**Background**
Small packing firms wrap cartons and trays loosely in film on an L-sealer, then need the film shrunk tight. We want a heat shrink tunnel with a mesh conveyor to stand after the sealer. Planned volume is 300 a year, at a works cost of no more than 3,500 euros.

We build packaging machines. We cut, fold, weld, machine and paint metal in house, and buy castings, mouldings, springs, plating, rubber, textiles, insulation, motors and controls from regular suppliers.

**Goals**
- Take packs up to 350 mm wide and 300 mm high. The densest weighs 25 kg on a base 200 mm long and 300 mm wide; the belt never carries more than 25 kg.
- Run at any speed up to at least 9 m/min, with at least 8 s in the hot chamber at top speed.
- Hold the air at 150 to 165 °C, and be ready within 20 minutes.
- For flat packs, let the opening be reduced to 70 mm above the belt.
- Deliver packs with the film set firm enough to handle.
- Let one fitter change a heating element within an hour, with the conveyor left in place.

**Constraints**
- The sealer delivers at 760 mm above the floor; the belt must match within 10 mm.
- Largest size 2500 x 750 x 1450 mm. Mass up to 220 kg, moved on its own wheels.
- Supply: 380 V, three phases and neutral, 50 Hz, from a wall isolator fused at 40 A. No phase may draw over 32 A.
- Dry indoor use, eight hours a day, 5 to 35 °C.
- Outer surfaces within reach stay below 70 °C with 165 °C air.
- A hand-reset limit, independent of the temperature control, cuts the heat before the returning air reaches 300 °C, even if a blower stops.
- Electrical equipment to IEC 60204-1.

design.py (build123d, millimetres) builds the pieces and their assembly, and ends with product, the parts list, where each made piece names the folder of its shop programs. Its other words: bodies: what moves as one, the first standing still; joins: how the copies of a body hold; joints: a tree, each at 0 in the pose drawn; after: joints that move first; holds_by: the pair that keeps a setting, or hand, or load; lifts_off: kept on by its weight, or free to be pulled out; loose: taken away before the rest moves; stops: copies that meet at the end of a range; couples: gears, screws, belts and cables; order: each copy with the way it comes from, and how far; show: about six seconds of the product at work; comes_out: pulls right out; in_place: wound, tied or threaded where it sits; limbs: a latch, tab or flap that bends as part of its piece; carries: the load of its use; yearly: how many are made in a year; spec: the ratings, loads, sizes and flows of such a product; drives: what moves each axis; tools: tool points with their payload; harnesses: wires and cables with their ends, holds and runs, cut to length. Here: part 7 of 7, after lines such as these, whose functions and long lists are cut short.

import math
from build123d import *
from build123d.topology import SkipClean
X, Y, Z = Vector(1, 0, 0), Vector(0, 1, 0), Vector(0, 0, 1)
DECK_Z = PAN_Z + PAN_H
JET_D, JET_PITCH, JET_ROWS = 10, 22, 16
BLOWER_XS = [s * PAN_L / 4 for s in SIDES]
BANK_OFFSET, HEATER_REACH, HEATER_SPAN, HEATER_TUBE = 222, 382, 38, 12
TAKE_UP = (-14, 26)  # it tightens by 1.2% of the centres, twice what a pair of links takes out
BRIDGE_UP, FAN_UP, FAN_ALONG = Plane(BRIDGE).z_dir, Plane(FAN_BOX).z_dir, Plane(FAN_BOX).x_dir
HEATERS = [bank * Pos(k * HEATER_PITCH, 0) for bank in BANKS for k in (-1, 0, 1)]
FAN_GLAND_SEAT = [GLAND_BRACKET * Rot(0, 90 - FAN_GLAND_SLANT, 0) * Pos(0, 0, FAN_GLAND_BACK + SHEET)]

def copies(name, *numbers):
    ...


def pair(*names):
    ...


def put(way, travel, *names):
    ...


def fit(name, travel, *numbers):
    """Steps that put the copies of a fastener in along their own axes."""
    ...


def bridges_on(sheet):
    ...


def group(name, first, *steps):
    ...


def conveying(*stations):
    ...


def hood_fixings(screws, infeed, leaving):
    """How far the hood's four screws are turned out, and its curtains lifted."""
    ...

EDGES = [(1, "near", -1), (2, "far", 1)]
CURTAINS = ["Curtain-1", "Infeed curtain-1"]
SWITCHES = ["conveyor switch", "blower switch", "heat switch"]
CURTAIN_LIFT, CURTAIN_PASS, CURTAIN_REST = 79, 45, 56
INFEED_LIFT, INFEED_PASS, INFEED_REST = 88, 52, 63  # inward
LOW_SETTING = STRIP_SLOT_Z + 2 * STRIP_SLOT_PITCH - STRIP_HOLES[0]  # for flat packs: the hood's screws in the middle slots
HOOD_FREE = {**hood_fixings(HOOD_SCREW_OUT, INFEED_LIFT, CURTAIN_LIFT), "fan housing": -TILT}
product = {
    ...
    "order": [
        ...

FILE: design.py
        *({"put": [part], "path": [Y * 40, Z * -150]} for part in ("Earth washer-4", "Supply earth lug-1", "Earth nut-4")),
        group("control panel", "Control panel-1", put(Y, 10, "Panel earth stud-1"), *fit("Earth washer", 20, 3), put(Y, 20, "Earth lug-3"), *fit("Earth nut", 20, 3),
              put(-Y, 10, "Fascia-1"), put(-Y, 90, "Temperature controller-1"),
              *(put(-Y, 40, f"Switch case-{k}", f"Switch rocker-{k}") for k in (1, 2, 3)),
              put(Y, 30, "Potentiometer case-1", "Potentiometer shaft-1"), put(-Y, 25, "Potentiometer nut-1"), put(-Y, 25, "Speed knob-1"), put(X, 10, "Knob set screw-1"),
              *fit("Tie mount", 90)),
        put(-Y, 100, "@control panel"), *fit("Panel screw", 15),
        put(Y, 20, *pair("Outer port cover"), "Middle port cover-1"), *fit("Port lock washer", 15), *fit("Port screw", 15),
        *fit("Hatch", 20), *fit("Hatch lock washer", 15), *fit("Hatch screw", 15),
        put(-Z, 380, *pair("Floor panel")), *fit("Floor lock washer", 15), *fit("Floor screw", 15),

        group("hood", "Hood cladding-1", put(Y, 20, "Hood cladding-2"), *fit("Guard clinch nut", 15),
              *(put(Y * s, 20, *copies("Guard rib", 3 * k - 2, 3 * k - 1, 3 * k)) for k, _, s in EDGES),
              *(step for k, _, s in EDGES for step in (
                  group(f"hood frame {k}", f"Hood frame-{k}", *fit("Curtain clinch nut", 10, 2 * k - 1, 2 * k)), put(X * s, 20, f"@hood frame {k}"))),
              put(-Z, 380, "Roof insulation-1"), *({"put": [f"Wall insulation-{k}"], "path": [Y * -s * 40, Z * -380]} for k, _, s in EDGES),
              put(-Z, 380, *pair("Hood seal")), put(-Z, 380, "Hood liner-1"), *fit("Liner screw", 15),
              *fit("Guard spacer", 10), *(put(Y * s, 20, f"Side guard-{k}") for k, _, s in EDGES), *fit("Guard screw", 50),
              *(step for k, _, s in EDGES for step in (group(f"curtain {k}", CURTAINS[k - 1], put(Y, 550, f"Curtain bar-{k}")), put(X * s, 50, f"@curtain {k}"))),
              *fit("Curtain lock washer", 40), *fit("Curtain screw", 50)),
        put(Z, 200, "@hood"), *fit("Hood washer", 70), *fit("Hood screw", 80), put(Z, 400, "Pack-1"),

        group("bridge", "Fan housing front-1", *fit("Tilt clinch nut", 20), put(FAN_ALONG, 250, "Fan housing floor-1"), put(FAN_ALONG, 130, "Fan housing back-1"),
              {"put": ["Gland bracket-1"], "path": [Y * -30, FAN_UP * 130]},
              put(-Y, 10, *bridges_on("Fan housing back-1")), *fit("Earth stud", 20, 2), *fit("Earth washer", 20, 2), put(FAN_UP, 20, "Earth lug-2"), *fit("Earth nut", 20, 2),
              *fit("Fan housing bush", 10), *({"put": [part], "path": [Plane(FAN_GLAND_SEAT[0]).z_dir * s * 9, Y * -30, FAN_UP * 110]} for part, s in (("Fan cable gland-1", 1), ("Fan gland nut-1", -1))),
              *(put(FAN_UP, 130, f"Cooling fan frame-{k}", f"Cooling fan rotor-{k}") for k in (1, 2)), put(-FAN_UP, 10, *pair("Fan guard")),
              *fit("Fan lock washer", 15), *fit("Fan screw", 15), put(FAN_UP, 30, "Fan terminal strip-1"), put(FAN_UP, 10, "Fan housing lid-1"), *fit("Lid screw", 15),
              put(-Y, 10, "Near upright-1"), put(Y, 10, "Far upright-1"), *fit("Tilt washer", 30), *fit("Tilt spring washer", 30), *fit("Tilt screw", 40)),
        put(BRIDGE_UP, 100, "@bridge"), *fit("Bridge washer", 30), *fit("Bridge screw", 40), *fit("Cable clip", 15), *fit("Clip screw", 20),
    ],
    "show": [
        {"move": {"breaker": 70, **{name: 20 for name in SWITCHES}, "speed knob": 270}, "seconds": 0.4},
        *conveying((170, INFEED_PASS, 0), (470, INFEED_PASS, 0), (560, 0, 0), (1520, 0, 0), (1650, 0, 30), (1750, 0, CURTAIN_PASS), (2000, 0, CURTAIN_PASS), (2050, 0, 0)),
        {"move": {"breaker": 0, **{name: 0 for name in SWITCHES}}, "seconds": 0.2},  # the operator leaves the blowers on for 15 minutes after the heat
        {"move": HOOD_FREE, "seconds": 0.5},
        {"move": {"hood": -LOW_SETTING, "bridge": -LOW_SETTING}, "seconds": 0.9},
        {"move": hood_fixings(0, INFEED_REST, CURTAIN_REST), "seconds": 0.4},
    ],
    "spec": {
        "size": [2210, 670, 1305],
        "grams": 195000,
        "volts": 380,
        "watts": 16000,
        "mates": [["Gearmotor shaft-1", "keyed shaft 15"], ["Drive sprocket-2", "keyed hub 15"], ["Belt sprocket-1", "keyed hub 20"],
                  ["Drive shaft-1", "shaft seat 6202"], ["Bearing housing-1", "housing seat 6202"], ["Idler axle-1", "shaft seat 6002"],
                  ["Idler sprocket-1", "housing seat 6002"], ["Control panel-1", "cutout 48"]],
        "work": [{"drive": "far take-up bolt", "by": "hand", "out": "take-up", "travel": TAKE_UP[1] - TAKE_UP[0], "newtons": 200}],  # with a spanner
        "loads": [{"joint": "drive shaft", "newton_metres": 7.4}],
        "hot": {copy: 400 for copy in copies("Heater", *range(1, len(HEATERS) + 1))},
        "flows": [{"of": "air", "bar": 0.004, "in": (x, 0, DECK_Z - 5), "out": (x + BANK_OFFSET, JET_PITCH / 2, DECK_Z - 5), "bore": 8} for x in BLOWER_XS],
    },
}
